We supply survey firms, power-line operators and forestry services with aircraft that they fit with their own cameras and sensors. Their sites rarely have a runway, yet one flight has to cover far more ground than a multicopter can. They need an electric fixed-wing mapping drone that takes off and lands vertically.

Two people bring it in an estate car and put it together beside a field track with hand tools. It flies long parallel lines over warm, dusty country and may meet a passing shower. People stand near it on the ground, so all motors must be stoppable by hand and from the ground station, even if the flight computer has failed.

The usual load is a mapping camera that looks straight down: 62 x 62 x 82 mm, 300 g, held by four M3 screws on a 48 mm square. Other payloads use four M4 screws on an 80 mm square.

This is a middle-priced product: cost matters, but not ahead of flight time. The maker is a light-fabrication shop for small series. It has no laminating room, and the volume won't pay for steel moulds.

| Need | Target or limit |
|---|---|
| Yearly volume | 120 |
| Take-off mass | 15 kg at most |
| Payload | up to 5 kg |
| Flight time with the mapping camera | 3 h |
| Survey speed; top speed | 72 km/h; 110 km/h |
| Gust and landing load | 4 g |
| Wingspan | 3.8 m at most |
| Longest piece when packed | 1.45 m |
| Assembly in the field | 15 minutes |

## Design

**What the flight asks for**

At 15 kg the aircraft weighs 147 N. Hover therefore needs 37 N from each of four rotors. Three hours of cruise decide the energy, and a 4 g gust decides the wing.

**1. Separate drives for lift and cruise**

Tilting the lift rotors would save a motor. But a 21 x 7 inch rotor suited to hover advances 178 mm a turn, so it needs 20 / 0.178 = 112 turns a second, or 6,740 rpm, merely to keep up with 72 km/h. Its limit is 6,000 rpm. A coarser pitch would spoil the hover, and tilting adds bearings and a drive at each rotor. I use four fixed lift rotors and one 19 x 12 inch cruise propeller.

**2. Two packs, placed to balance**

Two 6S packs of 30 Ah in series give 44.4 V x 30 Ah = 1,332 Wh. I estimate cruise at 370 W, so 3 h take 1,110 Wh. The remaining 222 Wh cover 6 minutes of hover at 2,200 W.

The packs lie ahead of the payload against a fixed stop. Three 20 mm foam blocks let them move forward. One block balances 1.5 kg of payload at y = 65: 1.5 x 65 = 98, and 4.9 x 20 = 98.

**3. A long wing in four panels**

The wing has 0.79 m² and spans 3,378 mm. At 72 km/h and 15 kg its lift coefficient is 147 / (245 x 0.79) = 0.76. A 2.7 m wing of equal area would pack more easily, but has (3.378 / 2.7)² = 1.6 times the induced drag.

One panel a side would be 1,564 mm long, over the packing limit. I split each side at x = 876. The outer panel with its joiner is then 963 mm long.

A carbon tube of 25 x 21 mm joins the wing through the body and enters each side by 200 mm. At 4 g half the lift is 294 N. It acts about 0.65 m outside the root, which gives 190 N m. The tube's section modulus is 770 mm³, so it sees about 250 MPa, before any relief from the wing's own weight. Full rotor thrust gives only 2 x 65 x 0.40 = 52 N m there.

**4. Lift rotors on plug-in arms**

The rotors stand at x = ±526, y = ±480, on 30 x 27 mm carbon arms that plug into an aluminium sleeve under each wing. At 65 N the front arm sees 65 x 378 = 25 N m at the sleeve's mouth, or 27 MPa. A pin in a different corner of each arm bush admits only the right arm.

At y = 430 the rear discs would pass only about 8 mm above the wing's top skin, and a strike would throw splinters. At 480 they begin at 480 - 267 = 213, behind the trailing edge at 200. The front rotors stand as far out, so all four carry the same in hover and the balance stays. The rear sleeve collars are turned lug down: upright, their lugs would stand 355 - 341 = 14 mm under the blade tips, and now the gap is 355 - 332 = 23 mm.

The motors are 170 KV outrunners. Hover takes about 1.0 N m of the rated 1.2. At 65 N the torque is about 1.8 N m, against a peak of 2.2.

The rotors lean out by 7°, so that side force can yaw the aircraft: 37 x sin 7° x 0.48 = 2.2 N m each. Seen from above, the front left and rear right rotors turn clockwise and the other two anticlockwise, so the 1.0 N m reaction adds to this and makes 3.2. The opposite hands would leave 1.2, and each yaw command would start with a kick the wrong way.

**5. A nose propeller that folds**

The thrust line is 241 mm above the ground and the propeller's radius is 240 mm. A fixed propeller could strike on landing, so the blades fold back. Springs hold them with 26 N mm against 17 of blade weight. The propeller runs only in the air.

At 72 km/h it must exceed 3,940 rpm to pull at all. There 370 W is at most 0.9 N m, within the rated 1.0. A 36 A limit holds the peak to 1.8 N m.

**6. A thin shell over a plywood skeleton**

Laminated shells would be lighter for their stiffness, but the shop can't lay them up. The body is two 1.0 mm formed ABS halves; the wing skins are 0.7 mm. They give the shape and carry the air loads, and behind the wing the body's shell also carries the tail. Two 3 mm plywood webs carry the wing's centre sleeve and run forward as keels beside the packs and over the landing gear.

**7. Two tail panels and a fin to stand on**

A V-tail needs two moving surfaces and two servos, and stays clear of the ground. The fin below it is the third foot.

The front feet carry about 80% of the weight. At 4 g that is 235 N a leg, or 37 N m at the edge of the belly pad. Even if all of it reached the bolt holes, the 5 mm arch would see about 310 MPa. That asks for aluminium 7075-T6, which yields at about 500 MPa.

Each aileron is 703 mm long with 52 mm of chord behind its hinge. At 110 km/h, with a hinge coefficient of 0.3, it needs 0.33 N m. The servo is rated at 0.8 and drives it 1:1.

**8. Power, stopping and wiring**

Four lift controllers at 40 A and one cruise controller at 36 A make 196 A, behind a 200 A fuse. The avionics branch off ahead of it through their own 15 A fuse, so control outlives a fault in the drives. A latching button in the right wing tip, or the radio's switched output, opens the motor switch without the autopilot.

On the body's flank the button would lie between the two right-hand rotors, out of safe reach once they turn. In the tip it is 1,668 - 526 - 267 = 875 mm outside their discs. It faces outboard, because a push from above would tip the aircraft onto that wing. Its leads use the connector pins that the airspeed sensor has on the left.

Lift power runs behind the spar to the boom sleeve and along the arms. Connectors at the roots, panel joints, arms and tail mate as the pieces slide together. Grommets and clips hold the heavy leads.

**Making 120 a year**

- Body and wing skins: ABS formed in hollow tools, then routed. The tool sets the outside's shape.
- Control surfaces: 0.5 mm ABS, cut flat, rolled hot round the nose and bonded to plywood ribs.
- Frames, webs, ribs and decks: laser-cut birch plywood, with tabs that place the webs and decks. Notched stringers space the ribs.
- Hatches, pods, tail, fairings and sockets: sintered PA12, which needs no tool.
- Motor mounts, yoke, spinner and collars: turned or milled aluminium. Flat plates and the gear arch: laser-cut; the arch is then bent. Boom sleeves: sawn from tube, then milled.
- Horns and hinge brackets: laser-cut phenolic laminate. Fold springs: wound from music wire.
- Bought: carbon tubes, motors, controllers, servos, propellers, packs, avionics, connectors and fasteners.

**Assembly and service**

1. Bond the skeleton, sills and seam strips into the left body half, then close it with the right.
2. Add the wing's centre sleeve, root fairings, fin, gear and cruise motor.
3. Fit power board and camera through the belly, autopilot and radios through the rear hatch.
4. Thread the ribs onto the spars, add looms, and close the skins. The stop button goes into the right tip.
5. In the field: tail, joiner, inner panels, outer panels, arms, packs with their gate and foam blocks, front hatch. The cruise propeller goes on once, before the first packs, and stays on.

Servos sit behind screwed covers. The lift controllers and the stop button are held with silicone, which is cut to change them.

**Check against the brief**

- Volume: every process suits 120 a year. Price: not costed; that must be done before release.
- Take-off mass: not shown yet. With the camera I estimate 12.3 kg. A more cautious estimate is 13.7 kg, less than a tenth under the 15 kg limit, and the larger packs add to it, so it must be weighed with them.
- Payload: missed with full packs. By the heavier figure only 1.6 kg is left within 15 kg; 5 kg needs much smaller packs, and with less weight ahead of the payload the balance must be worked out anew. A bulky payload also needs its own belly cover.
- Camera and payload screw patterns: met, with four M3 on a 48 mm square and four M4 posts on an 80 mm one. The 82 mm deep camera ends 5 mm above its window.
- Flight time: missed. The energy sum leaves no reserve, so keeping any for the landing means less than 3 h, and the 370 W behind it are still to be tested. The packs must grow by that reserve; each 10% adds 0.5 kg, which comes off the payload. They lengthen forward into the foam blocks' room, so the balance must be worked out anew. With 10% they are 231 mm long, but the front hatch's clear way is 229 mm, so the hatch must be redrawn too.
- Both speeds: to be tested.
- 4 g: to be tested. Only the joiner and the gear arch have been worked out. The joiner's 250 MPa must be set against the tube maker's bending strength, and the webs, panel joints and fin need their own sums first.
- Wingspan: met, 3,378 mm against 3,800.
- Longest packed piece: met, 1,279 mm from spinner to tail joint against 1,450.
- Assembly in 15 minutes: to be tested. The arms alone take eight screws.
- Motor stop: both ways are in the circuit, and the button can be reached about 0.9 m outside the discs; to be proved on the bench, also with a lead to the button broken.
- Dust and showers: to be tested. The hatches have no seals; the body is ventilated and drains at the belly. The bare power board therefore needs a protective coating.
- Warm country: open. The temperatures of packs, controllers and sunlit ABS skins have to be worked out.

Weak spots: the rear blade tips pass 23 mm above the sleeve collars, so blade flex must be measured. Yaw in hover still comes only from differences between the rotors, so in wind the aircraft must hover nose to wind. How much side wind it can hold is still to be calculated.

The model that follows doesn't yet have the larger packs, nor the smaller packs and the belly cover that heavy or bulky payloads need. The larger packs hold up its release, because with any reserve the flight falls short of 3 h. So do the smaller ones, because without them 5 kg of payload breaks the mass limit.

design.py (build123d, millimetres) builds the pieces and their assembly, and ends with product, the parts list, where each made piece names the folder of its shop programs. Its other words: bodies: what moves as one, the first standing still; joins: how the copies of a body hold; joints: a tree, each at 0 in the pose drawn; stops: copies that meet at the end of a range; loops: pins that close a linkage; springs: their two ends; cables: drawn only; order: each copy with the way it comes from, and how far; show: about six seconds of the product at work; carries: the load of its use; yearly: how many are made in a year; spec: the ratings, loads, sizes and flows of such a product; drives: what moves each axis; tools: tool points with their payload; balances: it walks, flies, swims or balances. Part 1 of 5:

FILE: design.py
"""Fixed-wing VTOL mapping drone. x points to the left wing, y aft, z up; the feet stand on z = 0."""

import functools
import math

from build123d import *
from build123d.topology import SkipClean


BOND, PLAY = 0.1, 0.3  # bond line and play of ground tubes; play in cut slots and printed seats
PLY, THIN_PLY = 3, 2

# ---- Body. Rows: y, half width, belly, top, widest line, fullness above and below it
BODY_ROWS = [(-455, 33, 208, 274, 241, 2, 2), (-410, 52, 197, 297, 243, 2.1, 2.2), (-340, 73, 187, 323, 246, 2.2, 2.5), (-260, 88, 181, 346, 250, 2.3, 2.8),
             (-170, 97, 177, 362, 254, 2.45, 3), (-60, 101, 174, 373, 258, 2.7, 3), (60, 101, 173, 374, 260, 2.8, 3), (200, 95, 175, 360, 259, 2.6, 3),
             (350, 82, 181, 335, 255, 2.3, 2.8), (500, 66, 190, 310, 249, 2.1, 2.5), (650, 48, 200, 286, 243, 2, 2.2), (800, 32, 211, 265, 238, 2, 2),
             (920, 19, 220, 251, 235, 2, 2), (1003, 9, 226, 242, 234, 2, 2)]
NOSE_Y, TAIL_JOINT_Y, TAIL_END_Y, THRUST_Z = -455, 782, 1003, 241
SHELL, SHELL_SEAM = 1.0, 0.08
SEAM_DRAFT = 0.035  # the halves meet at a slight crease
SILL, SILL_LAP, HATCH_GAP, OPENING_R = 1.2, 6, 0.4, 12
# Openings, seen from the side: first and last y, height of the edge at each, 1 on top or -1 below, ledge in front and behind
FRONT_HATCH = (-345, -70, 282, 312, 1, 30, 16)
REAR_HATCH = (275, 515, 300, 274, 1, 16, 32)
BELLY_COVER = (-8, 224, 190, 191, -1, 13, 13)
CHIN_PANEL = (-428, -312, 213, 196, -1, 0, 0)
# Places on the skin: y, and degrees round the section from the left flank
FRONT_KNOBS, HATCH_TONGUE = [(-328, 42), (-328, 138)], (24, 7)  # tongue: width, and reach under the sill
REAR_KNOBS, REAR_HATCH_SCREW = [(495, 38), (495, 142)], (283, 90)
BELLY_SCREWS = [(y, a) for y in (-1.5, 217.5) for a in (-70, -110)]
KNOB_LENGTH, KNOB_WAIST = 10, (2.2, 6)  # captive: the waist, so thick and so long, turns in the hatch's tapped hole
STATUS_LAMP, LAMP_D, LAMP_CLIP = (183, 169), 5, 6.5
VENT_Y, VENT_Z, VENT_LENGTH, VENT_HEIGHT = 8, 292, 46, 9
SCOOP_Y, SCOOP_LENGTH, SCOOP_WIDTH, SCOOP_Z = -436, 50, 38, 193
LOUVRE_Y, LOUVRE_PITCH, LOUVRES = -362, 12, 4
CAMERA_Y, WINDOW_D, WINDOW_Z = 65, 46, 168
FRAME_Y = {"nose": -355, "front": -60, "rear": 232, "bay": 530, "tail": 700}  # front faces
# Laps behind the halves' seam, whose ends also place the frames: first and last y, 1 on top or -1 below
SEAM_STRIPS, SEAM_STRIP = [(-436, -355, 1), (-57, 232, 1), (533, 700, 1), (-306, -214, -1), (-164, -60, -1), (235, 530, -1), (533, 680, -1)], 16
WEB_X, WEB_TABS, TAB, SHORT_TAB = 54, (232, 302), 30, 20  # inner face of the wing webs and heights of their tabs
KEEL_FRONT, KEEL_TOP = -292, (242, 266)  # the webs run on over the gear; their top at the front and at the front frame
DOUBLER = (40, 58, 2)  # plate round the centre sleeve: width, height, thickness
TRAY_Z, TRAY_FRONT, TRAY_WIDTH = 196, -335, 94  # width behind the keels
PACK, PACK_STOP_Y, STRAP_Y, STRAP_WIDTH = (90, 210, 65), -3, (-148, -84), 20
PACK_Y = PACK_STOP_Y - PACK[1] / 2  # against their stop, the packs balance it at a quarter of the mean chord
TRIM_BLOCK, TRIM_BLOCKS = 20, 3  # foam ahead of the packs; one block goes behind them for each 1.5 kg of payload
GATE_Y, GATE_TOP, GATE_NOTCH, GATE_TONGUE = PACK_STOP_Y - PACK[1] - TRIM_BLOCKS * TRIM_BLOCK, 328, 25, 10  # rear face; depths in keels and tray
DECK_Z, DECK_REAR, DECK_TABS, REAR_DECK_Z = 276, 212, (35, 105, 185), 232
PAYLOAD_SQUARE, PAYLOAD_PLATE, CAMERA_SQUARE = 80, 2, 48  # four M4 on an 80 square
DAMPER, DAMPER_SLEEVE, LARGE_WASHER = (12, 8, 4), 6, {3: (9, 0.8), 4: (12, 1)}  # two-piece rubber mount: diameter, neck, height of each pad
BOARD, BOARD_CORNER, BOARD_Y, BOARD_HOLES, STANDOFF = (100, 94, 2), 3, 162, (91, 85), 10
# The power board's connectors, from its middle; it hangs face down, with its x to the right
BATTERY_INLETS, TERMINAL, LUG = [(-22, -26), (22, -39.5)], (13, 11), (12, 2, 24, 7.5)  # plus, minus; terminal: width, height; lug: palm's width and thickness, reach, tube
MOTOR_OUTLETS, OUTLET_PITCH, XT60 = [(x, 3) for x in range(-36, 37, 18)], 7.2, (8, 15.5, 8, 20)  # XT60: width, length, height of socket and of plug
TERMINAL_PINS, OUTLET_HOLE, PIN_LENGTH = (5, 2.54, 1.6), 4.5, 3  # pins to a row, their pitch and their holes
RAIL_OUTLETS = {"payload": (-34.5, 43), "autopilot": (-16.5, 43), "left servos": (17, 43), "right servos": (33.5, 43)}
AVIONICS_INLET, STOP_INLET = (1, 43), (37.5, -39.5)
AUTOPILOT, AUTOPILOT_Y, PAD = (48, 62, 24), 278, (14, 5)
RECEIVER, RECEIVER_Y, RADIO, RADIO_Y, EAR = (50, 70, 16), 357, (40, 60, 14), 443, 5
SHELF_Z, SHELF = {"nose": 281, "rear": 324}, (48, 2)  # ground planes of the satellite antennas: width, thickness
CAMERA, LENS_D, ANTENNA, AERIAL, SMA, SMA_LENGTH = (62, 62, 50), 44, (30, 12), (8, 76), 6.35, 12
MAIN_SOCKET, PACK_PLUG = (31, 34), (28, 14)  # two QS8
MAIN_SOCKET_AT, AERIAL_X, AERIAL_Z = (78, 282), 22, 280
FUSE_HOLDER, FLANK_WAY = (26, 44), (77, 236)  # the fuses sit in the left flank way, a grommet in the right one
WEB_WAYS = [(129, 249), (165, 229)]  # grommets for the battery or cruise leads, and for the lift leads
GROMMET, CLIP_BORE, CLIP_HEIGHT = (30, 24, 35, 2), 12, 7.5  # grommet: hole, bore, diameter and thickness of its flange
CABLE_CLIPS = [(-235, 195), (-130, 195), (60, 195), (400, 8)]  # inside the skin
NOSE_CLIP_AT, NOSE_CLIP = (-405, -20), (8, 5.5, (5, 12))  # beside the cruise motor; bore, height of its middle, pad

# ---- Wing, in its own frame: y from the leading edge along the chord
WING = Pos(0, -60, 343) * Rot(-2.5, 0, 0)  # incidence
HALF_SPAN, CENTRE_CHORD, TRAILING_SWEEP = 1689, 300, 4.25
WING_FOIL, TAIL_FOIL, FIN_FOIL = (0.125, 0.02), (0.11, 0), (0.09, 0)  # thickness and camber
SKIN, SKIN_SEAM = 0.7, 0.05
LAND = SKIN + SKIN_SEAM  # half the thickness of the leading and trailing edges
ROOT_X, JOINT_X, TIP_X = 125, 876, 1540
TIP_ROWS = [(1540, 0), (1565, 2), (1590, 7), (1612, 17), (1633, 33), (1652, 55), (1667, 83), (1678, 116), (1685, 146), (HALF_SPAN, 167)]  # x, set-back of the leading edge
TIP_LIGHT, TIP_LIGHT_TURN, TIP_LIGHT_SIZE = (1608, 20, 0), 28, (13, 52)
ARMING_BUTTON, BUTTON_D, BUTTON_SEAT = (1668, 75, 1.5), 12, (1636, 17)  # in the right tip, facing outboard; seat: x of its inner end, diameter
# Root fairing rows: x, growth ahead, behind, above and below, drop of the trailing edge
ROOT_ROWS = [(ROOT_X, 0, 0, 0, 0, 0), (110, 0.5, 1, 0.3, 1, 0.3), (96, 2, 5, 0.6, 6, 2), (82, 5, 16, 0.4, 15, 7), (64, 10, 32, -1.2, 22, 10), (40, 14, 40, -4, 24, 10)]
SPAR_Y, DRAG_Y, SPAR_Z = 80, 150, 4.2
# Carbon tubes: outside, bore, first and last x
CENTRE_SLEEVE, JOINER, ROOT_SOCKET = (28, 25, -ROOT_X, ROOT_X), (25, 21, -325, 325), (28, 25, ROOT_X + BOND, 420)
INNER_SPAR, OUTER_JOINER, OUTER_SPAR = (25, 22, 325.5, JOINT_X - BOND), (22, 18, 726, 1000), (18, 16, 900, 1575)
DRAG_SPAR, ROOT_PIN, OUTER_PIN = (10, 8, ROOT_X + BOND, JOINT_X - BOND), (8, 6, -185, 185), (8, 6, 826, 926)
# Ribs: inboard face and thickness
INNER_RIBS = [(ROOT_X + BOND, PLY), (250, THIN_PLY), (380, THIN_PLY), (655, THIN_PLY), (765, THIN_PLY), (JOINT_X - BOND - PLY, PLY)]
OUTER_RIBS = [(JOINT_X + BOND, PLY), (922, PLY), (1040, THIN_PLY), (1145, THIN_PLY), (1270, THIN_PLY), (1400, THIN_PLY), (TIP_X - PLY, PLY)]
# Carbon tubes in the leading edge, to which both skins are bonded, with their y; the outer ones lie each side of the pitot tube
NOSE_TUBES = [((8, 7, ROOT_X + BOND + PLY, JOINT_X - BOND - PLY), 4.75), ((6, 5, JOINT_X + BOND + PLY, 1170), 3.75), ((6, 5, 1190, TIP_X - PLY), 3.75)]
STRINGER_Y, STRINGER_HEIGHT, STRINGER_LAP = (63, 112), 8, 4  # under the top skin, halved into ribs and boom core, which they space
DUCT_Y = 120  # plugs and cable way between the spars
# Connectors: width, height, corner radius, depth of the socket and of the plug
POWER_PLUG, ARM_PLUG, SMALL_PLUG, SERVO_PLUG = (36, 14, 3, 10, 8), (21, 13, 3, 10, 8), (16, 8, 0, 10, 8), (8, 4.5, 0, 6, 5)
SOCKET_DEPTH, PLUG_DEPTH = POWER_PLUG[3:]
LOCK_X, LOCK_Y, LOCK_SIZE, TONGUE = 152, 40, (12, 38), (20, 10, -4)  # tongue: width, height, underside
LATCH_Y, LATCH_PITCH, LATCH_SIZE = 99, 30, (46, 12, 2)
PITOT_X, PITOT_LENGTH, PITOT_NOTCH = 1180, 48, 10
AIRSPEED_SENSOR, SENSOR_AT = (26, 15, 7), (48, 3)  # in the root rib of the outer panel

# ---- Tail panels, in their own frame: x along the panel, y = 0 on the trailing edge
TAIL = Pos(0, 984, 233) * Rot(0, -35, 0)
TAIL_CENTRE_CHORD, TAIL_TAPER, TAIL_ROOT, TAIL_TIP, TAIL_WALL = 203, 0.23, 45, 370, 0.8
TAIL_TIP_ROWS = [(TAIL_TIP, 117.9), (385, 109), (399, 96), (410, 78), (418, 53), (423, 28), (426, 9)]  # x, chord
TAIL_ROD, TAIL_ROD_Y, TAIL_PIN, TAIL_PIN_Y, TAIL_PLUG_Y, TAIL_LOCK_X = (10, 8, 9, 125), -118, (4, 0, 27, 63), -64, -92, 105
TAIL_LOCK_Z, TAIL_SCREW = 10.3, 20  # head and insert lie just under the skin
SPIGOT_D, SPIGOT_Y, SPIGOT_Z, TAIL_KNOB = 44, 706, 239, (734, 180)
FIN_ROWS, FIN_TRAILING_Y = [(0, 727), (4, 718), (12, 712), (216, 629)], 781  # z, leading edge
FIN_ROD, FIN_ROD_Y, FIN_BLOCK, FIN_SHOE = (8, 0, 130, 230), 690, (44, 20), 50

# ---- Control surfaces: chord behind the hinge, nose radius, ends, hinges and ribs from the horn, droop of the middle line, travel
HORN_X, TAIL_HORN_X, HINGE_Z = 1212, 160, 3.1
AILERON = dict(chord=52, nose=7, ends=(-282, 421), hinges=(-250, -12, 300), ribs=(-281, -246, -130, 150, 304, 420), droop=3.4, travel=20, slot=62)
RUDDERVATOR = dict(chord=42, nose=5, ends=(-113, 208), hinges=(-90, -12, 185), ribs=(-112, -86, 181, 207), droop=0, travel=25, slot=76)
FLAP_SKIN, FLAP_GAP, HINGE_ROD, HINGE_PLATE, HINGE_SLOT, HINGE_EYE, COVE, REAR_WEB = 0.5, 1.5, 3, 2, 3, 3.5, 3.5, 9
CRANK, PUSHROD, BALL_X, HORN_SLOT = 15, 45, 3.6, 15  # arm and horn are equally long, so the surface follows the servo 1:1
BALL_D, LINK_SHANK, PUSHROD_STUD = 4.8, 14, 30
SERVO, SERVO_FACE, SERVO_OFFSET, SERVO_LUGS = (33, 30, 10), -5, 7.5, (-56, -19)
BAY, BAY_SCREWS, COVER = (-48, 19, -64, -15.5), [(x, y) for x in (-43.5, 14.5) for y in (-59.5, -20)], 1.6
SERVO_SOCKET = Pos(-43.5, -49, 1.5) * Rot(180, 0, 90)  # opens into the bay
BLISTER_X, BLISTER_R, BLISTER_DEPTH = 2.5, 9, 22

# ---- Booms and lift drives; a pod's frame has y outward along the boom and z along the motor
BOOM_X, BOOM_Z, ROTOR_Y, CANT = 526, 313, 480, 7
BOOM = Pos(BOOM_X, 0, BOOM_Z)
ARM_D, ARM_BORE, SLEEVE_D, SLEEVE_ENDS, SLIT = 30, 27, 32, (-102, 226), (2.5, 30)
CRADLE_Y, CRADLE_LENGTH, CRADLE_HALF, CRADLE_SCREW_X, CORE_WALL, BUSH_LENGTH = (-18, 140), 14, 22, 19, 4, 14
BOOM_SLOT, PORT_Y, PORT_Z, BRIDGE_Z = (44.2, 28, 216), 60, 17, 18.5  # slot in the lower skin: width, from, to; the boom's connector and its seat in the core
ARM_BUSH_LENGTH, ARM_LOCK_Z, ARM_TURNS = 28, 20, (-CANT, 180 + CANT, 180 + CANT, -CANT)  # a screw through sleeve and arm, so far from the arm's end
KEY_PIN, KEY_AT, KEY_SIDES = (3, 24), (4.5, 9.6), [(1, 1), (-1, 1), (1, -1), (-1, -1)]  # each arm has its pin in another corner
MOUNT_PIN, MOUNT_PIN_Y = (3, 8), -56  # two pins through mount and arm set the rotor's lean
FAIRING_ROWS = [(-80, 18.3, 18.3), (-60, 21.3, 20), (-35, 23.5, 21), (155, 23.5, 21), (180, 21.8, 20.2), (206, 18.3, 18.3)]  # y, half width, depth
COLLAR_D, COLLAR_LENGTH, COLLAR_LUG, COLLAR_SCREW_Z = 38, 14, (16, 28), 23
MOUNT_D, MOUNT_BACK, MOUNT_FLOOR, MOUNT_WALL, MOUNT_FRONT, MOUNT_PORT = 34, -66, -37, -33, 30, 14
PLATFORM, POD_SCREW_Y, LIFT_CIRCLE = (4, 9), 24, 25  # underside and top; four M3 on a 25 circle
POD_ROWS = [(-19, 26, 46, 20), (-14, 40, 62, 30), (-5, 50, 73, 37), (5, 50, 72, 38), (18, 42, 55, 36.5), (31, 34, 35, 34)]  # z, ahead, behind, half width
POD_NECK, POD_WALL, POD_SCREWS, POD_LAMP_D = [(-88, 33), (-52, 38), (-42, 36)], 1.2, [(0, 41), (-23, -42), (23, -42)], 20  # neck: y, diameter
POD_OUTLET, ESC_Y, ESC_Z, ESC_BARS = (44, 46), -4, -11, (-19, 11)  # the controller lies on two bars over the oval air outlet
POD_LOUVRES = (-37, -42, -47)  # rotor wash enters here and through the motor's bell
LIFT_MOTOR = dict(bell=62, stator=54, stack=10, height=32, circle=LIFT_CIRCLE, thread=3, bearing=(8, 16), poles=24)
MOTOR_BASE, MOTOR_BEARING = 6, 5
HUB_D, HUB_HEIGHT, HUB_PILOT, HUB_SCREWS = 22, 7, 4, 12  # 4 pilot and two M3, 12 apart
LIFT_BLADE = [(8, 13, 5.5, 0), (32, 24, 5.5, 7), (58, 44, 5, 19), (88, 52, 4.4, 18), (140, 43, 3.6, 12.5), (200, 30, 2.8, 9), (245, 19, 2.2, 7.5), (267, 9, 1.8, 7)]  # 21 inch: radius, chord, thickness, pitch
PARKED = (0, 0, -5, -2)  # turn of each rotor: front left, rear left, front right, rear right
LIFT_ESC, CRUISE_ESC, CRUISE_ESC_Y = (22, 44, 11), (60, 30, 14), -320

# ---- Cruise drive, in its own frame: z aft from the motor's face
NOSE = Pos(0, NOSE_Y + 7, THRUST_Z) * Rot(-90, 0, 0)
CRUISE_MOTOR = dict(bell=50, stator=42, stack=30, height=52, circle=30, thread=4, bearing=(10, 19), poles=12)  # four M4 on a 30 circle
FIREWALL_D, FIREWALL, FIREWALL_FLAT, NOSE_RING_LENGTH = 58, 3, 27, 19
PROP_SHAFT, SHAFT_FLAT, YOKE_BACK, YOKE, YOKE_HUB, YOKE_TURN = 8, 3, -18, (76, 16, 12), (14, 21), 12
FOLD_R, FOLD_ANGLE, FORK, FORK_FLOOR, BLADE_SLEEVE = 31, 30, 8.2, 24, 4
CONE_ANGLE = 5  # thrust leans a spinning blade 3 degrees forward
# Folding springs: wire, middle diameter, pitch, bend radius, preload in degrees; their legs end in the yoke and on the blade's front
FOLD_SPRING, SPRING_ARBOR, SPRING_HOLE_X, SPRING_BAR = (0.8, 8, 0.82, 1.4, 45), (6, 5), 18, (14, -3.9)
SPINNER_BACK, SPINNER_D, SPINNER_LENGTH, SPINNER_SKIRT, SPINNER_WALL, SPINNER_SLOT = -9, 66, 40, 5, 1.5, (8.5, 16.5, 23)  # slot: each side of the yoke's middle, depth
SPINNER_SEAT = (4.5, 8.96)  # hole and countersink for ISO 10642 M4, whose cone centres the spinner
CRUISE_BLADE = [(2, 7.4, 7, 0), (9, 7.4, 6.6, 3), (19, 10, 6, 12), (40, 21, 5, 28), (70, 30, 4.4, 27), (110, 31, 3.8, 21), (155, 26, 3, 16), (192, 16, 2.2, 13), (209, 7, 1.8, 12)]  # 19 inch

# ---- Landing gear: half of its middle line as flats and bends (inside radius, angle)
GEAR_Y, GEAR_TOP, GEAR_PLATE, GEAR_FLAT, GEAR_STEP, GEAR_WIDTH = -189, 176, 5, 52, 6, (38, 18)
GEAR_BENDS, GEAR_END_Z, GEAR_BOLTS = [(45, 35), (450, 20), (40, 35)], 4, [(x, y) for x in (-28, 28) for y in (-9, 9)]
FOOT = (15, 52, 13)
GEAR_CHEEK = (4, 30)  # thickness and height beside each keel


# ======== Outlines and lofted bodies ========

def cos(angle):
    return math.cos(math.radians(angle))


def sin(angle):
    return math.sin(math.radians(angle))


def between(rows, x):
    """The row at x, on smooth curves through the given rows."""
    k = max([0] + [i for i in range(len(rows) - 1) if rows[i][0] <= x])

    def slopes(i):
        a, b, c = rows[max(i - 1, 0)], rows[i], rows[min(i + 1, len(rows) - 1)]
        if a is b or b is c:
            return [(q - p) / (c[0] - a[0]) for p, q in zip(a, c)]
        u, v = b[0] - a[0], c[0] - b[0]
        return [((q - p) / u * v + (r - q) / v * u) / (u + v) for p, q, r in zip(a, b, c)]

    h = rows[k + 1][0] - rows[k][0]
    t = (x - rows[k][0]) / h
    return [(1 + 2 * t) * (1 - t) ** 2 * a + t * (1 - t) ** 2 * h * p + t * t * (3 - 2 * t) * b + t * t * (t - 1) * h * q
            for a, b, p, q in zip(rows[k], rows[k + 1], slopes(k), slopes(k + 1))][1:]


def curve(points, ends=None):
    return Edge.make_spline([Vector(p) for p in points], ends, parameters=list(range(len(points))), scale=False)


def closed(a, b):
    """The face between two curves that run the same way."""
    return Face(Wire([a, *(Edge.make_line(a @ t, b @ t) for t in (0, 1) if (a @ t - b @ t).length > 1e-6), b]))


def lofted(sections, ruled=False):
    return Solid.make_loft([s.outer_wire() for s in sections], ruled)


def hull(y, angle):
    """A point of the body's outside."""
    half, belly, top, middle, above, below = between(BODY_ROWS, y)
    n, rise = (above, top - middle) if sin(angle) > 0 else (below, middle - belly)
    full = (abs(cos(angle)) ** n + abs(sin(angle)) ** n) ** (-1 / n)
    across = cos(angle) * full
    return Vector(half * across, y, middle + rise * sin(angle) * full * (1 - SEAM_DRAFT * abs(across)))


def hull_normal(y, angle):
    return (hull(y + 1, angle) - hull(y - 1, angle)).cross(hull(y, angle + 0.1) - hull(y, angle - 0.1)).normalized()


def on_hull(y, angle):
    """A place on the body's outside, with z pointing out."""
    normal = hull_normal(y, angle)
    return Plane(hull(y, angle), x_dir=normal.cross(Vector(0, 1, 0)), z_dir=normal).location


@functools.cache
def hull_line(y, inset=0, seam=0):
    """The left half of the body's section from belly to top, so far under the outside."""
    points = []
    for angle in (-90 + 11.25 * k for k in range(17)):
        n = hull_normal(y, angle)
        p = hull(y, angle) - Vector(n.X, 0, n.Z) * (inset / (1 - n.Y ** 2))
        points.append(Vector(seam if abs(angle) == 90 else p.X, y, p.Z))
    half, belly, top, middle, *_ = between(BODY_ROWS, y)
    return curve(points, [Vector(1, 0, SEAM_DRAFT * (middle - belly) / half) * (points[1].X - seam), Vector(-1, 0, SEAM_DRAFT * (top - middle) / half) * (points[-2].X - seam)])


def hull_section(y, inset=0):
    return closed(hull_line(y, inset), hull_line(y, inset).mirror(Plane.YZ))


def stations(first, last, step=25):
    count = max(round((last - first) / step), 3)
    return [first + (last - first) * k / count for k in range(count + 1)]


def hull_solid(first, last, inset=0):
    return lofted([hull_section(y, inset) for y in stations(first, last)])


def foil_point(foil, chord, s, side, inset=0):
    """(y, z) at the share s of the chord, on the upper (1) or lower (-1) side, so far under the outside."""
    def outside(s):
        half = 5 * foil[0] * (0.2969 * math.sqrt(s) - 0.126 * s - 0.3516 * s ** 2 + 0.2843 * s ** 3 - 0.1036 * s ** 4)
        return s * chord, chord * (4 * foil[1] * s * (1 - s) + side * half) + side * LAND

    (y, z), (y2, z2) = outside(s), outside(s + 1e-7)
    step = math.hypot(y2 - y, z2 - z)
    return (y if s == 1 else y + side * inset * (z2 - z) / step), z - side * inset * (y2 - y) / step


def foil_line(foil, chord, side, inset=0, last=1):
    return [foil_point(foil, chord, last * (1 - cos(90 * k / 14)) if k < 14 else last, side, inset) for k in range(15)]


def foil_face(foil, chord, inset=0, last=1):
    """A section in XY with its nose at the origin, cut off at the share last of its chord."""
    return closed(*(curve(foil_line(foil, chord, side, inset, last)) for side in (1, -1)))


def wing_chord(x):
    return CENTRE_CHORD - x * math.tan(math.radians(TRAILING_SWEEP))


def tail_chord(x):
    return TAIL_CENTRE_CHORD - TAIL_TAPER * x


def wing_section(x, inset=0, last=1):
    return Plane.YZ.offset(x) * foil_face(WING_FOIL, wing_chord(x), inset, last)


def wing_solid(first, last, inset=0):
    return lofted([wing_section(x, inset, 0.9 if inset else 1) for x in (first, last)], True)


def tail_section(x, inset=0, last=1, chord=None):
    chord = chord or tail_chord(x)
    return Plane.YZ.offset(x) * Pos(-chord, 0) * foil_face(TAIL_FOIL, chord, inset, last)


def tail_solid(first, last, inset=0):
    return lofted([tail_section(x, inset, 0.88 if inset else 1) for x in (first, last)], True)


def wing_height(x, y, side, inset=0):
    return foil_point(WING_FOIL, wing_chord(x), y / wing_chord(x), side, inset)[1]


def under_wing(x, y):
    """A place on the wing's underside, in the wing's frame, with z pointing out."""
    slope = (wing_height(x, y + 1, -1) - wing_height(x, y - 1, -1)) / 2
    return Plane((x, y, wing_height(x, y, -1)), x_dir=(1, 0, 0), z_dir=(0, slope, -1)).location


def block(x0, x1, y0, y1, z0, z1):
    return Solid.make_box(x1 - x0, y1 - y0, z1 - z0, Plane((x0, y0, z0)))


def rod(d, start, end):
    return Solid.make_cylinder(d / 2, (Vector(end) - Vector(start)).length, Plane(start, z_dir=Vector(end) - Vector(start)))


def mirrored(part):
    """The other hand of a piece."""
    with BuildPart() as other:
        add(part.mirror(Plane.YZ), clean=False)
    return other.part


# Hinge frames: x along the hinge, y aft, origin in the horn
AILERON_HINGE = Pos(HORN_X, wing_chord(HORN_X) - AILERON["chord"] / cos(TRAILING_SWEEP), HINGE_Z) * Rot(0, 0, -TRAILING_SWEEP)
TAIL_HINGE = Pos(TAIL_HORN_X, -RUDDERVATOR["chord"], 0)
BOOM_PORT = Pos(0, PORT_Y, PORT_Z) * Rot(180, 0, 90)  # in the boom's frame, with z down into the sleeve
LOW, HIGH = (Align.CENTER, Align.CENTER, Align.MIN), (Align.CENTER, Align.CENTER, Align.MAX)
INSERT = {3: (4, 4), 4: (5, 6)}  # heat-set inserts: outside diameter and length


# ======== Body ========

def opening(spec, grow=0, ledges=False):
    """The side view of an opening in the body, made larger by grow; with ledges, of the clear way through its sill."""
    y0, y1, z0, z1, way, front, rear = spec
    ends = (y0 + front, y1 - rear) if ledges else (y0 - grow, y1 + grow)
    edge = [(y, z0 + (z1 - z0) * (y - y0) / (y1 - y0) - way * grow) for y in ends]
    with BuildSketch(Plane.YZ) as outline:
        with BuildLine():
            FilletPolyline(*edge, (ends[1], 270 + way * 150), (ends[0], 270 + way * 150), radius=OPENING_R + grow, close=True)
        make_face()
    return outline.sketch


def across(spec, grow=0, ledges=False):
    return Solid.extrude(Pos(-120, 0, 0) * opening(spec, grow, ledges).face(), (240, 0, 0))


def root_ports():
    """Where the joiner sleeve, the wing's cables and the root pin pass, seen from the side."""
    with BuildSketch(Plane.YZ) as ports:
        for y, length, height in ((SPAR_Y, 0, CENTRE_SLEEVE[0] + 1), (DUCT_Y, 14, 18), (DRAG_Y, 0, ROOT_PIN[0] + 4)):
            at = (WING * Pos(0, y, SPAR_Z)).position
            with Locations((at.Y, at.Z)):
                SlotOverall(length + height, height) if length else Circle(height / 2)
    return ports.sketch


def vent_outline(grow=0):
    with BuildSketch(Plane.YZ) as outline:
        with Locations((VENT_Y, VENT_Z)):
            SlotOverall(VENT_LENGTH + 2 * grow, VENT_HEIGHT + 2 * grow)
    return outline.sketch


def shell_holes(side):
    """Holes drilled in the half on that side: place (z out of the skin) and diameter."""
    holes = [(Pos(x, GEAR_Y + y, GEAR_TOP) * Rot(180, 0, 0), 4.5) for x, y in GEAR_BOLTS if x * side > 0]
    holes.append((Pos(0, FIN_ROD_Y, hull(FIN_ROD_Y, -90).Z) * Rot(180, 0, 0), FIN_ROD[0] + 0.5))
    if side < 0:
        holes += [(on_hull(*STATUS_LAMP), LAMP_CLIP), (tail_knob_place(), 4.5)]
    return holes


def tail_knob_place():
    return Pos(hull(*TAIL_KNOB).X, TAIL_KNOB[0], SPIGOT_Z) * Rot(0, -90, 0)


@functools.cache
def body_half_blank():
    with BuildPart() as half:
        loft([closed(hull_line(y, 0, SHELL_SEAM), hull_line(y, SHELL, SHELL_SEAM)) for y in stations(NOSE_Y, TAIL_JOINT_Y)])
        for spec in (FRONT_HATCH, REAR_HATCH, BELLY_COVER, CHIN_PANEL):
            add(across(spec), mode=Mode.SUBTRACT)
        extrude(root_ports(), amount=120, mode=Mode.SUBTRACT)
        extrude(vent_outline(), amount=120, mode=Mode.SUBTRACT)
    return half.part


def body_half(side):
    with BuildPart() as half:
        add(body_half_blank() if side > 0 else body_half_blank().mirror(Plane.YZ))
        add([place * rod(d, (0, 0, 5), (0, 0, -8)) for place, d in shell_holes(side)], mode=Mode.SUBTRACT)
    return half.part


def make_left_body_half():
    return body_half(1)


def make_right_body_half():
    return body_half(-1)


def make_seam_strip(first, last, side):
    with BuildPart() as strip:
        add(hull_solid(first - 5, last + 5, SHELL + 1.7 * BOND))
        add(block(-SEAM_STRIP / 2, SEAM_STRIP / 2, first + BOND, last - BOND, *sorted((THRUST_Z, THRUST_Z + side * 150))), mode=Mode.INTERSECT)
        add(hull_solid(first - 5, last + 5, SHELL + BOND + SILL), mode=Mode.SUBTRACT)
    return strip.part


def lid(spec, screws, knobs=()):
    """A flush panel for an opening, with clear holes for screws and core holes, tapped M3, for knobs. It has no seal: the body is ventilated, and drains at the belly."""
    with BuildPart() as panel:
        add(hull_solid(spec[0] - 10, spec[1] + 10))
        add(across(spec, -HATCH_GAP), mode=Mode.INTERSECT)
        add(hull_solid(spec[0] - 10, spec[1] + 10, SHELL + BOND), mode=Mode.SUBTRACT)
        add([on_hull(*at) * rod(d, (0, 0, 2), (0, 0, -3)) for d, spots in ((3.4, screws), (2.5, knobs)) for at in spots], mode=Mode.SUBTRACT)
    return panel.part


def sill(spec, screws, knobs=()):
    """The joggle that is bonded behind an opening, with bosses for the lid's inserts; those of the knobs go in from behind."""
    with BuildPart() as rim:
        add(hull_solid(spec[0] - 10, spec[1] + 10, SHELL + BOND))
        add(across(spec, SILL_LAP), mode=Mode.INTERSECT)
        add(hull_solid(spec[0] - 10, spec[1] + 10, SHELL + BOND + SILL), mode=Mode.SUBTRACT)
        add(across(spec, -SILL_LAP, ledges=True), mode=Mode.SUBTRACT)
        for spots, depth, insert_from in ((screws, 7, 0), (knobs, KNOB_LENGTH, KNOB_WAIST[1])):
            for place in (on_hull(*at) for at in spots):
                add(place * rod(9, (0, 0, -1.8), (0, 0, -depth)))
                add(place * rod(3.4, (0, 0, 1), (0, 0, -depth)), mode=Mode.SUBTRACT)
                add(place * rod(INSERT[3][0], (0, 0, -insert_from), (0, 0, -depth - 1)), mode=Mode.SUBTRACT)
    return rim.part


def make_front_hatch():
    """A tongue hooks its rear edge under the sill; the two knobs stay in it, and it is lifted by them."""
    (width, reach), ledge = HATCH_TONGUE, FRONT_HATCH[1] - FRONT_HATCH[6]
    under_sill = SHELL + BOND + SILL + PLAY
    with BuildPart() as slot:
        add(block(-width, width, ledge - 1, ledge + 20, 300, 400))
        add(hull_solid(ledge - 30, ledge + 30, under_sill), mode=Mode.SUBTRACT)
    with BuildPart() as tongue:
        add(hull_solid(ledge - 30, ledge + 30, SHELL / 2))
        add(block(-width / 2, width / 2, ledge - 7, ledge + reach, hull(ledge, 90).Z - under_sill - 3.5, 400), mode=Mode.INTERSECT)
        add(slot.part, mode=Mode.SUBTRACT)
    with BuildPart() as hatch:
        add(lid(FRONT_HATCH, [], FRONT_KNOBS))
        add(tongue.part)
    return hatch.part


def make_front_sill():
    return sill(FRONT_HATCH, [], FRONT_KNOBS)


def make_rear_hatch():
    return lid(REAR_HATCH, [REAR_HATCH_SCREW], REAR_KNOBS)


def make_rear_sill():
    return sill(REAR_HATCH, [REAR_HATCH_SCREW], REAR_KNOBS)


def make_belly_sill():
    return sill(BELLY_COVER, BELLY_SCREWS)


def make_belly_cover():
    with BuildPart() as cover:
        add(lid(BELLY_COVER, BELLY_SCREWS))
        with Locations((0, CAMERA_Y, WINDOW_Z)):
            Cone(WINDOW_D / 2 + 5, WINDOW_D / 2 + 9, 9, align=LOW)  # window ring
            Cylinder(WINDOW_D / 2, 10, align=LOW, mode=Mode.SUBTRACT)
        with Locations((0, CAMERA_Y, WINDOW_Z + 2)):
            Cylinder(WINDOW_D / 2 + 2.2, 10, align=LOW, mode=Mode.SUBTRACT)  # seat of the glass
        with BuildSketch(Plane.XY.offset(WINDOW_Z)):
            with Locations((0, BELLY_COVER[1] - 45)), GridLocations(14, 0, 5, 1):
                SlotOverall(36, 4, rotation=90)  # cooling air leaves here
        extrude(amount=15, mode=Mode.SUBTRACT)
    return cover.part


def scoop(inset, first):
    """The chin inlet, which fades into the belly."""
    rows = [(first, SCOOP_WIDTH, SCOOP_Z), (SCOOP_Y + SCOOP_LENGTH / 2, SCOOP_WIDTH, SCOOP_Z - 0.5), (SCOOP_Y + SCOOP_LENGTH + 12, SCOOP_WIDTH - 10, SCOOP_Z + 0.5)]
    sections = []
    for y, width, floor in rows:
        with BuildSketch(Plane.XZ.offset(-y)) as section:
            with Locations((0, floor + 15)):
                RectangleRounded(width - 2 * inset, 30 - 2 * inset, 11 - inset)
        sections.append(section.sketch.face())
    return lofted(sections)


def make_chin_panel():
    first, last = CHIN_PANEL[0] - 12, CHIN_PANEL[1] + 10
    with BuildPart() as flange:
        add(hull_solid(first, last, SHELL + BOND))
        add(across(CHIN_PANEL, SILL_LAP), mode=Mode.INTERSECT)
    with BuildPart() as inlet:
        add(scoop(0, CHIN_PANEL[0] + 3))
        add(across(CHIN_PANEL, -1), mode=Mode.INTERSECT)
    with BuildPart() as duct:
        add(scoop(1.2, CHIN_PANEL[0] + 2))
        add(block(-0.8, 0.8, first, last, 0, 300), mode=Mode.SUBTRACT)  # splitter
        add(block(-30, 30, SCOOP_Y + SCOOP_LENGTH - 14, last, 0, 300), mode=Mode.SUBTRACT)
    with BuildPart() as panel:
        add(hull_solid(first, last))
        add(across(CHIN_PANEL, -2 * BOND), mode=Mode.INTERSECT)
        add(flange.part)
        add(inlet.part)
        add(hull_solid(first, last, SHELL + BOND + SILL), mode=Mode.SUBTRACT)
        add(duct.part, mode=Mode.SUBTRACT)
        with BuildSketch(Plane.XY.offset(170)):
            with Locations((0, LOUVRE_Y + LOUVRE_PITCH * (LOUVRES - 1) / 2)), GridLocations(26, LOUVRE_PITCH, 2, LOUVRES):
                SlotOverall(20, 3)
        extrude(amount=32, mode=Mode.SUBTRACT)
    return panel.part


def make_vent_grille():
    """Dark slotted insert in each flank."""
    first, last = VENT_Y - 40, VENT_Y + 40
    with BuildPart() as flange:
        extrude(vent_outline(4), amount=120)
        add(hull_solid(first, last, SHELL + BOND), mode=Mode.INTERSECT)
    with BuildPart() as grille:
        extrude(vent_outline(-2 * BOND), amount=120)
        add(hull_solid(first, last), mode=Mode.INTERSECT)
        add(flange.part)
        add(hull_solid(first, last, SHELL + BOND + SILL), mode=Mode.SUBTRACT)
        with BuildSketch(Plane.YZ):
            with Locations((VENT_Y, VENT_Z)), GridLocations(6, 0, 6, 1):
                SlotOverall(VENT_HEIGHT - 3, 2, rotation=90)
        extrude(amount=120, mode=Mode.SUBTRACT)
    return grille.part


def make_right_vent_grille():
    return mirrored(make_vent_grille())


def frame_outline(name):
    """A frame's edge, with x across and y up: the shell's inside at the frame's narrower face."""
    y = FRAME_Y[name] + (PLY if FRAME_Y[name] > 0 else 0)
    return Plane.XZ.offset(-y).to_local_coords(hull_section(y, SHELL + BOND))


def make_nose_frame():
    with BuildPart() as frame:
        with BuildSketch():
            add(frame_outline("nose"))
            with Locations((0, 205)):
                RectangleRounded(104, 138, 24, mode=Mode.SUBTRACT)  # way for the cruise motor
            with Locations((0, 112)):
                Rectangle(200, 200, mode=Mode.SUBTRACT)
            with Locations((0, SHELF_Z["nose"] + SHELF[1] / 2)):
                Rectangle(TAB + PLAY, SHELF[1] + PLAY, mode=Mode.SUBTRACT)
        extrude(amount=PLY / 2, both=True)
    return frame.part


def web_slots():
    return [(side * (WEB_X + PLY / 2), z) for side in (1, -1) for z in WEB_TABS]


def make_front_frame():
    with BuildPart() as frame:
        with BuildSketch():
            add(frame_outline("front"))
            with Locations((0, TRAY_Z)):
                RectangleRounded(TRAY_WIDTH + 3.4, 2 * PACK[2] + 10, 1.5, align=(Align.CENTER, Align.MIN), mode=Mode.SUBTRACT)  # the packs pass here
            with Locations(*web_slots()[1::2]):
                Rectangle(PLY + PLAY, TAB + PLAY, mode=Mode.SUBTRACT)
            with Locations((0, (TRAY_Z + KEEL_TOP[1]) / 2)), GridLocations(2 * WEB_X + PLY, 0, 2, 1):
                Rectangle(PLY + PLAY, KEEL_TOP[1] - TRAY_Z + PLAY, mode=Mode.SUBTRACT)  # the keels pass here
            with Locations((-FLANK_WAY[0], FLANK_WAY[1])):
                Circle(GROMMET[0] / 2, mode=Mode.SUBTRACT)
            for at, size in ((MAIN_SOCKET_AT, MAIN_SOCKET), (FLANK_WAY, FUSE_HOLDER)):
                with Locations(at):
                    Rectangle(size[0] + PLAY, size[1] + PLAY, mode=Mode.SUBTRACT)
            with Locations((0, 351)):
                SlotOverall(70, 16, mode=Mode.SUBTRACT)  # cooling air
        extrude(amount=PLY / 2, both=True)
    return frame.part


def make_rear_frame():
    with BuildPart() as frame:
        with BuildSketch():
            add(frame_outline("rear"))
            with Locations((0, 278)):
                RectangleRounded(94, 76, 12, mode=Mode.SUBTRACT)
            with Locations((0, SHELF_Z["rear"] + SHELF[1] / 2)):
                Rectangle(TAB + PLAY, SHELF[1] + PLAY, mode=Mode.SUBTRACT)
            with Locations((0, 207)):
                RectangleRounded(94, 34, 14, mode=Mode.SUBTRACT)
            with Locations((72, 258), (-72, 258)):
                SlotOverall(66, 18, rotation=90, mode=Mode.SUBTRACT)
            with Locations(*web_slots()):
                Rectangle(PLY + PLAY, TAB + PLAY, mode=Mode.SUBTRACT)
            with Locations((0, REAR_DECK_Z + PLY / 2)):
                Rectangle(TAB + PLAY, PLY + PLAY, mode=Mode.SUBTRACT)
        extrude(amount=PLY / 2, both=True)
    return frame.part


def make_bay_frame():
    with BuildPart() as frame:
        with BuildSketch():
            add(frame_outline("bay"))
            with Locations((0, 213)):
                SlotOverall(64, 22, mode=Mode.SUBTRACT)
            with Locations((0, 265)):
                RectangleRounded(28, 48, 10, mode=Mode.SUBTRACT)  # tail loom
            with Locations((0, AERIAL_Z)):
                SlotCenterToCenter(2 * AERIAL_X, 6.5, mode=Mode.SUBTRACT)  # the aerials' SMA bulkheads slide out to the middle
            with Locations((0, REAR_DECK_Z + PLY / 2)):
                Rectangle(TAB + PLAY, PLY + PLAY, mode=Mode.SUBTRACT)
        extrude(amount=PLY / 2, both=True)
    return frame.part


def make_tail_frame():
    with BuildPart() as frame:
        with BuildSketch():
            add(frame_outline("tail"))
            with Locations((0, SPIGOT_Z)):
                Circle(SPIGOT_D / 2 + 1.6 + BOND, mode=Mode.SUBTRACT)
        extrude(amount=PLY / 2, both=True)
    return frame.part


def make_wing_web():
    """Carries the wing's tubes between the front and the rear frame, and runs forward as a keel for packs and gear; x aft, y up."""
    first, last = FRAME_Y["front"] + PLY, FRAME_Y["rear"]
    spar, drag = ((WING * Pos(0, y, SPAR_Z)).position for y in (SPAR_Y, DRAG_Y))
    with BuildPart() as web:
        with BuildSketch():
            Polygon((KEEL_FRONT, TRAY_Z), (PACK_STOP_Y, TRAY_Z), (30, TRAY_Z + 10), (last, TRAY_Z + 10), (last, 330), (130, 354), (60, 362), (0, 362), (first, 354),
                    (first, KEEL_TOP[1]), (first - PLY, KEEL_TOP[1]), (GEAR_Y + 20, KEEL_TOP[0]), (KEEL_FRONT, KEEL_TOP[0]), align=None)
            with Locations((first, WEB_TABS[1]), *[(last, z) for z in WEB_TABS]):
                Rectangle(2 * PLY, TAB)
            with Locations((spar.Y, spar.Z)):
                Circle((CENTRE_SLEEVE[0] + BOND) / 2, mode=Mode.SUBTRACT)
            with Locations((drag.Y, drag.Z)):
                Circle((ROOT_PIN[0] + BOND) / 2, mode=Mode.SUBTRACT)
            with Locations((GATE_Y - PLY / 2, KEEL_TOP[0])):
                Rectangle(PLY + PLAY, 2 * GATE_NOTCH, mode=Mode.SUBTRACT)
            with Locations(*[(PACK_STOP_Y + PLY / 2, z) for z in WEB_TABS]):
                Rectangle(PLY + PLAY, SHORT_TAB + PLAY, mode=Mode.SUBTRACT)
            with Locations(*[(y, DECK_Z + PLY / 2) for y in DECK_TABS]):
                Rectangle(SHORT_TAB + PLAY, PLY + PLAY, mode=Mode.SUBTRACT)
            with Locations(*WEB_WAYS):
                Circle(GROMMET[0] / 2, mode=Mode.SUBTRACT)
            with Locations((CAMERA_Y, 241)):
                RectangleRounded(70, 42, 14, mode=Mode.SUBTRACT)
            with Locations((150, 311)):
                RectangleRounded(80, 34, 14, mode=Mode.SUBTRACT)
        extrude(amount=PLY / 2, both=True)
    return web.part


def make_web_doubler():
    """Bonded on a web, it takes the centre sleeve's pull down into the plywood; the hole is at the origin."""
    width, height, thickness = DOUBLER
    with BuildPart() as doubler:
        with BuildSketch():
            with Locations((0, (width - height) / 2)):
                SlotOverall(height, width, rotation=90)
            Circle((CENTRE_SLEEVE[0] + BOND) / 2, mode=Mode.SUBTRACT)
        extrude(amount=thickness / 2, both=True)
    return doubler.part


def make_battery_tray():
    """The floor between the keels."""
    nose, frame = CRUISE_ESC[0] / 2 + 1, FRAME_Y["front"]
    edge = [(nose, TRAY_FRONT), (WEB_X, KEEL_FRONT), (WEB_X, frame), (TRAY_WIDTH / 2, frame), (TRAY_WIDTH / 2, PACK_STOP_Y + PLY)]
    with BuildPart() as tray:
        with BuildSketch():
            Polygon(*edge, *[(-x, y) for x, y in edge[::-1]], align=None)
            with Locations(*[(side * (PACK[0] + PLY) / 2, y) for side in (1, -1) for y in STRAP_Y]):
                Rectangle(PLY, STRAP_WIDTH + 2, mode=Mode.SUBTRACT)
            with Locations((0, -242), (0, -138), (0, -88), (0, -32)):
                RectangleRounded(58, 32, 10, mode=Mode.SUBTRACT)
            with Locations((0, GATE_Y - PLY / 2)):
                Rectangle(TAB + PLAY, PLY + PLAY, mode=Mode.SUBTRACT)
        extrude(amount=PLY)
    return tray.part


def make_pack_stop():
    """A bulkhead between the webs, which both packs lie against; y up."""
    with BuildPart() as stop:
        with BuildSketch():
            with Locations((0, TRAY_Z + PLY)):
                Rectangle(2 * WEB_X, 2 * PACK[2] + PLY, align=(Align.CENTER, Align.MIN))
            with Locations(*[(0, z) for z in WEB_TABS]):
                Rectangle(2 * (WEB_X + PLY), SHORT_TAB)
                RectangleRounded(60, 36, 12, mode=Mode.SUBTRACT)
        extrude(amount=PLY / 2, both=True)
    return stop.part


def make_pack_gate():
    """Drops into the keels' notches and the tray's slot ahead of the packs, and the hatch keeps it there; y up."""
    with BuildPart() as gate:
        with BuildSketch():
            with Locations((0, TRAY_Z + PLY)):
                RectangleRounded(PACK[0], GATE_TOP - TRAY_Z - PLY, 5, align=(Align.CENTER, Align.MIN))
                RectangleRounded(TAB, 2 * GATE_TONGUE, 4)
            with Locations((0, KEEL_TOP[0] - GATE_NOTCH)):
                RectangleRounded(2 * (WEB_X + 10), 2 * GATE_NOTCH, 3, align=(Align.CENTER, Align.MIN))
            with Locations((0, GATE_TOP - 28)):
                SlotOverall(56, 24, mode=Mode.SUBTRACT)  # for two fingers
        extrude(amount=PLY / 2, both=True)
    return gate.part


def make_trim_block():
    """Stands on y = 0."""
    with BuildPart() as spacer:
        with BuildSketch():
            RectangleRounded(PACK[0] - 2, 2 * PACK[2] - 6, 10, align=(Align.CENTER, Align.MIN))
            with Locations((0, PACK[2] - 3)), GridLocations(0, 54, 1, 2):
                RectangleRounded(52, 36, 10, mode=Mode.SUBTRACT)
        extrude(amount=TRIM_BLOCK / 2, both=True)
    return spacer.part


def make_centre_deck():
    """Payload and power board hang under it, where the belly cover opens on them."""
    with BuildPart() as deck:
        with BuildSketch():
            with Locations((0, PACK_STOP_Y + PLY)):
                Rectangle(2 * WEB_X, DECK_REAR - PACK_STOP_Y - PLY, align=(Align.CENTER, Align.MIN))
            with Locations(*[(0, y) for y in DECK_TABS]):
                Rectangle(2 * (WEB_X + PLY), SHORT_TAB)
            with Locations((0, CAMERA_Y), (0, BOARD_Y)):
                RectangleRounded(56, 66, 12, mode=Mode.SUBTRACT)
            with Locations((0, CAMERA_Y)), GridLocations(PAYLOAD_SQUARE, PAYLOAD_SQUARE, 2, 2):
                Circle(2.25, mode=Mode.SUBTRACT)
            with Locations(*standoff_spots()):
                Circle(1.7, mode=Mode.SUBTRACT)
        extrude(amount=PLY)
    return deck.part


def standoff_spots():
    return [(x * BOARD_HOLES[0] / 2, BOARD_Y + y * BOARD_HOLES[1] / 2) for x in (1, -1) for y in (1, -1)]


def ear_spots():
    return [(0, y + way * (size[1] / 2 + EAR)) for size, y in ((RECEIVER, RECEIVER_Y), (RADIO, RADIO_Y)) for way in (-1, 1)]


def make_rear_deck():
    first, last = FRAME_Y["rear"] + PLY, FRAME_Y["bay"]
    with BuildPart() as deck:
        with BuildSketch():
            Polygon((-40, first), (40, first), (32, last), (-32, last), align=None)
            with Locations((0, first), (0, last)):
                Rectangle(TAB, 2 * PLY)
            with Locations(*ear_spots()):
                Circle(1.7, mode=Mode.SUBTRACT)
            with Locations((0, AUTOPILOT_Y), (0, 504)):
                RectangleRounded(44, 28, 10, mode=Mode.SUBTRACT)
            with Locations((0, RECEIVER_Y), (0, RADIO_Y)):
                RectangleRounded(30, 50, 10, mode=Mode.SUBTRACT)
        extrude(amount=PLY)
    return deck.part


def make_antenna_shelf():
    """The ground plane of a satellite antenna; y = 0 on its frame."""
    width, thickness = SHELF
    with BuildPart() as shelf:
        with BuildSketch():
            with Locations((0, width / 2)):
                Circle(width / 2)
            Rectangle(width, width / 2, align=(Align.CENTER, Align.MIN))
            Rectangle(TAB, 2 * PLY)
        extrude(amount=thickness)
    return shelf.part


def make_payload_plate():
    with BuildPart() as plate:
        with BuildSketch():
            RectangleRounded(PAYLOAD_SQUARE + 16, PAYLOAD_SQUARE + 16, 8)
            for square, hole in ((PAYLOAD_SQUARE, DAMPER[1]), (CAMERA_SQUARE, 3.4)):
                with GridLocations(square, square, 2, 2):
                    Circle(hole / 2, mode=Mode.SUBTRACT)
            Circle(18, mode=Mode.SUBTRACT)
        extrude(amount=PAYLOAD_PLATE)
    return plate.part


def make_damping_pad():
    with BuildPart() as pad:
        with BuildSketch():
            RectangleRounded(PAD[0], PAD[0], 2)
        extrude(amount=PAD[1])
    return pad.part


def terminal_pins():
    count, pitch, _ = TERMINAL_PINS
    return GridLocations(pitch, pitch, count, count)


def make_power_board():
    with BuildPart() as board:
        with BuildSketch():
            RectangleRounded(BOARD[0], BOARD[1], BOARD_CORNER)
            with GridLocations(*BOARD_HOLES, 2, 2):
                Circle(1.6, mode=Mode.SUBTRACT)
            with Locations(BATTERY_INLETS), terminal_pins():
                Circle(TERMINAL_PINS[2] / 2, mode=Mode.SUBTRACT)
            with Locations(MOTOR_OUTLETS), GridLocations(0, OUTLET_PITCH, 1, 2):
                Circle(OUTLET_HOLE / 2, mode=Mode.SUBTRACT)
        extrude(amount=BOARD[2])
    return board.part


# ======== Landing gear and fin ========

def gear_line():
    """Half of the arch's middle line from the centre: (start, end) for a flat, (start, middle, end) for a bend, as (x, z)."""
    x, z, slope = GEAR_FLAT, GEAR_TOP - GEAR_PLATE / 2, 0
    parts = [((0, z), (x, z))]
    for k, (inside, angle) in enumerate(GEAR_BENDS):
        r = inside + GEAR_PLATE / 2
        arc = [(x + r * (sin(a) - sin(slope)), z + r * (cos(a) - cos(slope))) for a in (slope, slope + angle / 2, slope + angle)]
        slope += angle
        run = GEAR_STEP if k < len(GEAR_BENDS) - 1 else arc[2][1] - GEAR_END_Z
        x, z = arc[2][0] + run * cos(slope), arc[2][1] - run * sin(slope)
        parts += [tuple(arc), (arc[2], (x, z))]
    return parts


def gear_width(z):
    knee = GEAR_TOP - 2 * GEAR_PLATE
    return GEAR_WIDTH[1] + (GEAR_WIDTH[0] - GEAR_WIDTH[1]) * min((z - GEAR_END_Z) / (knee - GEAR_END_Z), 1)


def make_gear_arch():
    with BuildPart() as arch:
        with BuildSketch(Plane.XZ):
            with BuildLine():
                for part in gear_line():
                    Line(*part) if len(part) == 2 else ThreePointArc(*part)
            trace(line_width=GEAR_PLATE)
            mirror(about=Plane.YZ)
        extrude(amount=GEAR_WIDTH[0] / 2, both=True)
        with BuildSketch(Plane.YZ):
            heights = (0, GEAR_TOP - 2 * GEAR_PLATE, GEAR_TOP + 1)
            Polygon(*[(gear_width(z) / 2, z) for z in heights], *[(-gear_width(z) / 2, z) for z in heights[::-1]], align=None)
        extrude(amount=300, both=True, mode=Mode.INTERSECT)
        with Locations(*[(x, y, GEAR_TOP) for x, y in GEAR_BOLTS]):
            Cylinder(2.25, 4 * GEAR_PLATE, mode=Mode.SUBTRACT)
    return arch.part

def make_foot():
    with BuildPart() as foot:
        with BuildSketch():
            SlotOverall(FOOT[1], FOOT[0], rotation=90)
        extrude(amount=FOOT[2] - 4)
        fillet(foot.edges().group_by(Axis.Z)[0] + foot.edges().group_by(Axis.Z)[-1], 3)
        with BuildSketch(Plane.XY.offset(GEAR_END_Z)):
            RectangleRounded(GEAR_PLATE + 4, gear_width(FOOT[2]) + 5, 2)
        extrude(amount=FOOT[2] - GEAR_END_Z)
        with Locations((0, 0, GEAR_END_Z)):
            Box(GEAR_PLATE + 2 * BOND, gear_width(FOOT[2]) + 2 * BOND, FOOT[2], align=LOW, mode=Mode.SUBTRACT)
    return foot.part


def make_gear_pad():
    """Levels the belly for the arch."""
    with BuildPart() as pad:
        with BuildSketch(Plane.XY.offset(GEAR_TOP)):
            with Locations((0, GEAR_Y)):
                RectangleRounded(2 * GEAR_FLAT - 8, GEAR_WIDTH[0], 4)
                with Locations(*GEAR_BOLTS):
                    Circle(2.25, mode=Mode.SUBTRACT)
        extrude(amount=12)
        add(hull_solid(GEAR_Y - 40, GEAR_Y + 40, -0.03), mode=Mode.SUBTRACT)
    return pad.part


def make_gear_block():
    """Backs the belly over the arch; its cheeks lead the landing loads into the keels."""
    keels = WEB_X + PLY + BOND
    with BuildPart() as backing:
        with BuildSketch(Plane.XY.offset(GEAR_TOP)):
            with Locations((0, GEAR_Y)):
                RectangleRounded(2 * (keels + GEAR_CHEEK[0]), 50, 2)
        extrude(amount=TRAY_Z + GEAR_CHEEK[1] - GEAR_TOP)
        add(block(-keels, keels, GEAR_Y - 30, GEAR_Y + 30, TRAY_Z, 300), mode=Mode.SUBTRACT)
        with BuildSketch(Plane.XY.offset(TRAY_Z)):
            with Locations((0, GEAR_Y)):
                RectangleRounded(42, 44, 4)
        extrude(amount=-13, mode=Mode.SUBTRACT)
        with BuildSketch(Plane.XY.offset(TRAY_Z)):
            with Locations((0, GEAR_Y)), GridLocations(84, 0, 2, 1):
                RectangleRounded(14, 44, 4)
        extrude(amount=-9, mode=Mode.SUBTRACT)
        add(hull_solid(GEAR_Y - 40, GEAR_Y + 40, SHELL + BOND), mode=Mode.INTERSECT)
        with Locations(*[(x, GEAR_Y + y, TRAY_Z) for x, y in GEAR_BOLTS]):
            Cylinder(2.25, 30, align=HIGH, mode=Mode.SUBTRACT)
            Cylinder(INSERT[4][0] / 2, 6 + INSERT[4][1], align=HIGH, mode=Mode.SUBTRACT)
            Cylinder(3.5, 6, align=HIGH, mode=Mode.SUBTRACT)
    return backing.part


def fin_section(z, leading, wall=0):
    chord = FIN_TRAILING_Y - leading
    inner = 0.85 * chord if wall else chord
    return Plane((0, leading + 2.5 * wall, z), x_dir=(0, 1, 0), z_dir=(0, 0, 1)) * foil_face(((FIN_FOIL[0] * chord - 2 * wall) / inner, 0), inner)


def fin_rod_seat():
    return rod(FIN_ROD[0] + BOND, (0, FIN_ROD_Y, FIN_ROD[2] - 1), (0, FIN_ROD_Y, FIN_ROD[3] + 1))


def make_fin_block():
    """Leads the fin's side load from its rod into the tail frame."""
    with BuildPart() as anchor:
        with BuildSketch(Plane.XZ.offset(-FRAME_Y["tail"])):
            with Locations((0, FIN_ROD[3])):
                RectangleRounded(FIN_BLOCK[0], 40, 6, align=(Align.CENTER, Align.MAX))
        extrude(amount=FIN_BLOCK[1])
        add(hull_solid(FIN_ROD_Y - 20, FIN_ROD_Y + 20, SHELL + BOND), mode=Mode.INTERSECT)
        add(fin_rod_seat(), mode=Mode.SUBTRACT)
    return anchor.part


def make_fin():
    """Also the third foot: its tip is a solid wear shoe."""
    first, last = FIN_ROWS[-1][1] - 15, FIN_TRAILING_Y + 15
    with BuildPart() as hollow:
        add(lofted([fin_section(z, leading, 1.4) for z, leading in FIN_ROWS[2:]], True))
        add(block(-20, 20, first, last, FIN_SHOE, hull(FIN_ROWS[-1][1], -90).Z - 3), mode=Mode.INTERSECT)
        add(block(-20, 20, FIN_ROD_Y - 6, FIN_ROD_Y + 6, FIN_ROD[2] - 3, FIN_ROD[3]), mode=Mode.SUBTRACT)  # rib round the rod
    with BuildPart() as fin:
        loft([fin_section(*row) for row in FIN_ROWS], ruled=True)
        add(hull_solid(first, last, -BOND), mode=Mode.SUBTRACT)
        add(hollow.part, mode=Mode.SUBTRACT)
        add(fin_rod_seat(), mode=Mode.SUBTRACT)
        with Locations(*[(0, FIN_ROD_Y + step, FIN_ROWS[-1][0]) for step in (-19, 25)]):
            Hole(2.5, 35)  # powder leaves here
    return fin.part


# ======== Wing ========

def plug_body(size, start, end, grow=0):
    """A connector's outline along z."""
    width, height, corner = (*size, 0)[:3]
    with BuildSketch(Plane.XY.offset(start)) as outline:
        RectangleRounded(width + grow, height + grow, corner + grow / 2) if corner else Rectangle(width + grow, height + grow)
    return Solid.extrude(outline.sketch.face(), (0, 0, end - start))


def plug_hole(size, start, end):
    """The seat of a connector or a tongue, along z. Connectors are bonded in while mated, which lines them up."""
    return plug_body(size, start, end, PLAY)
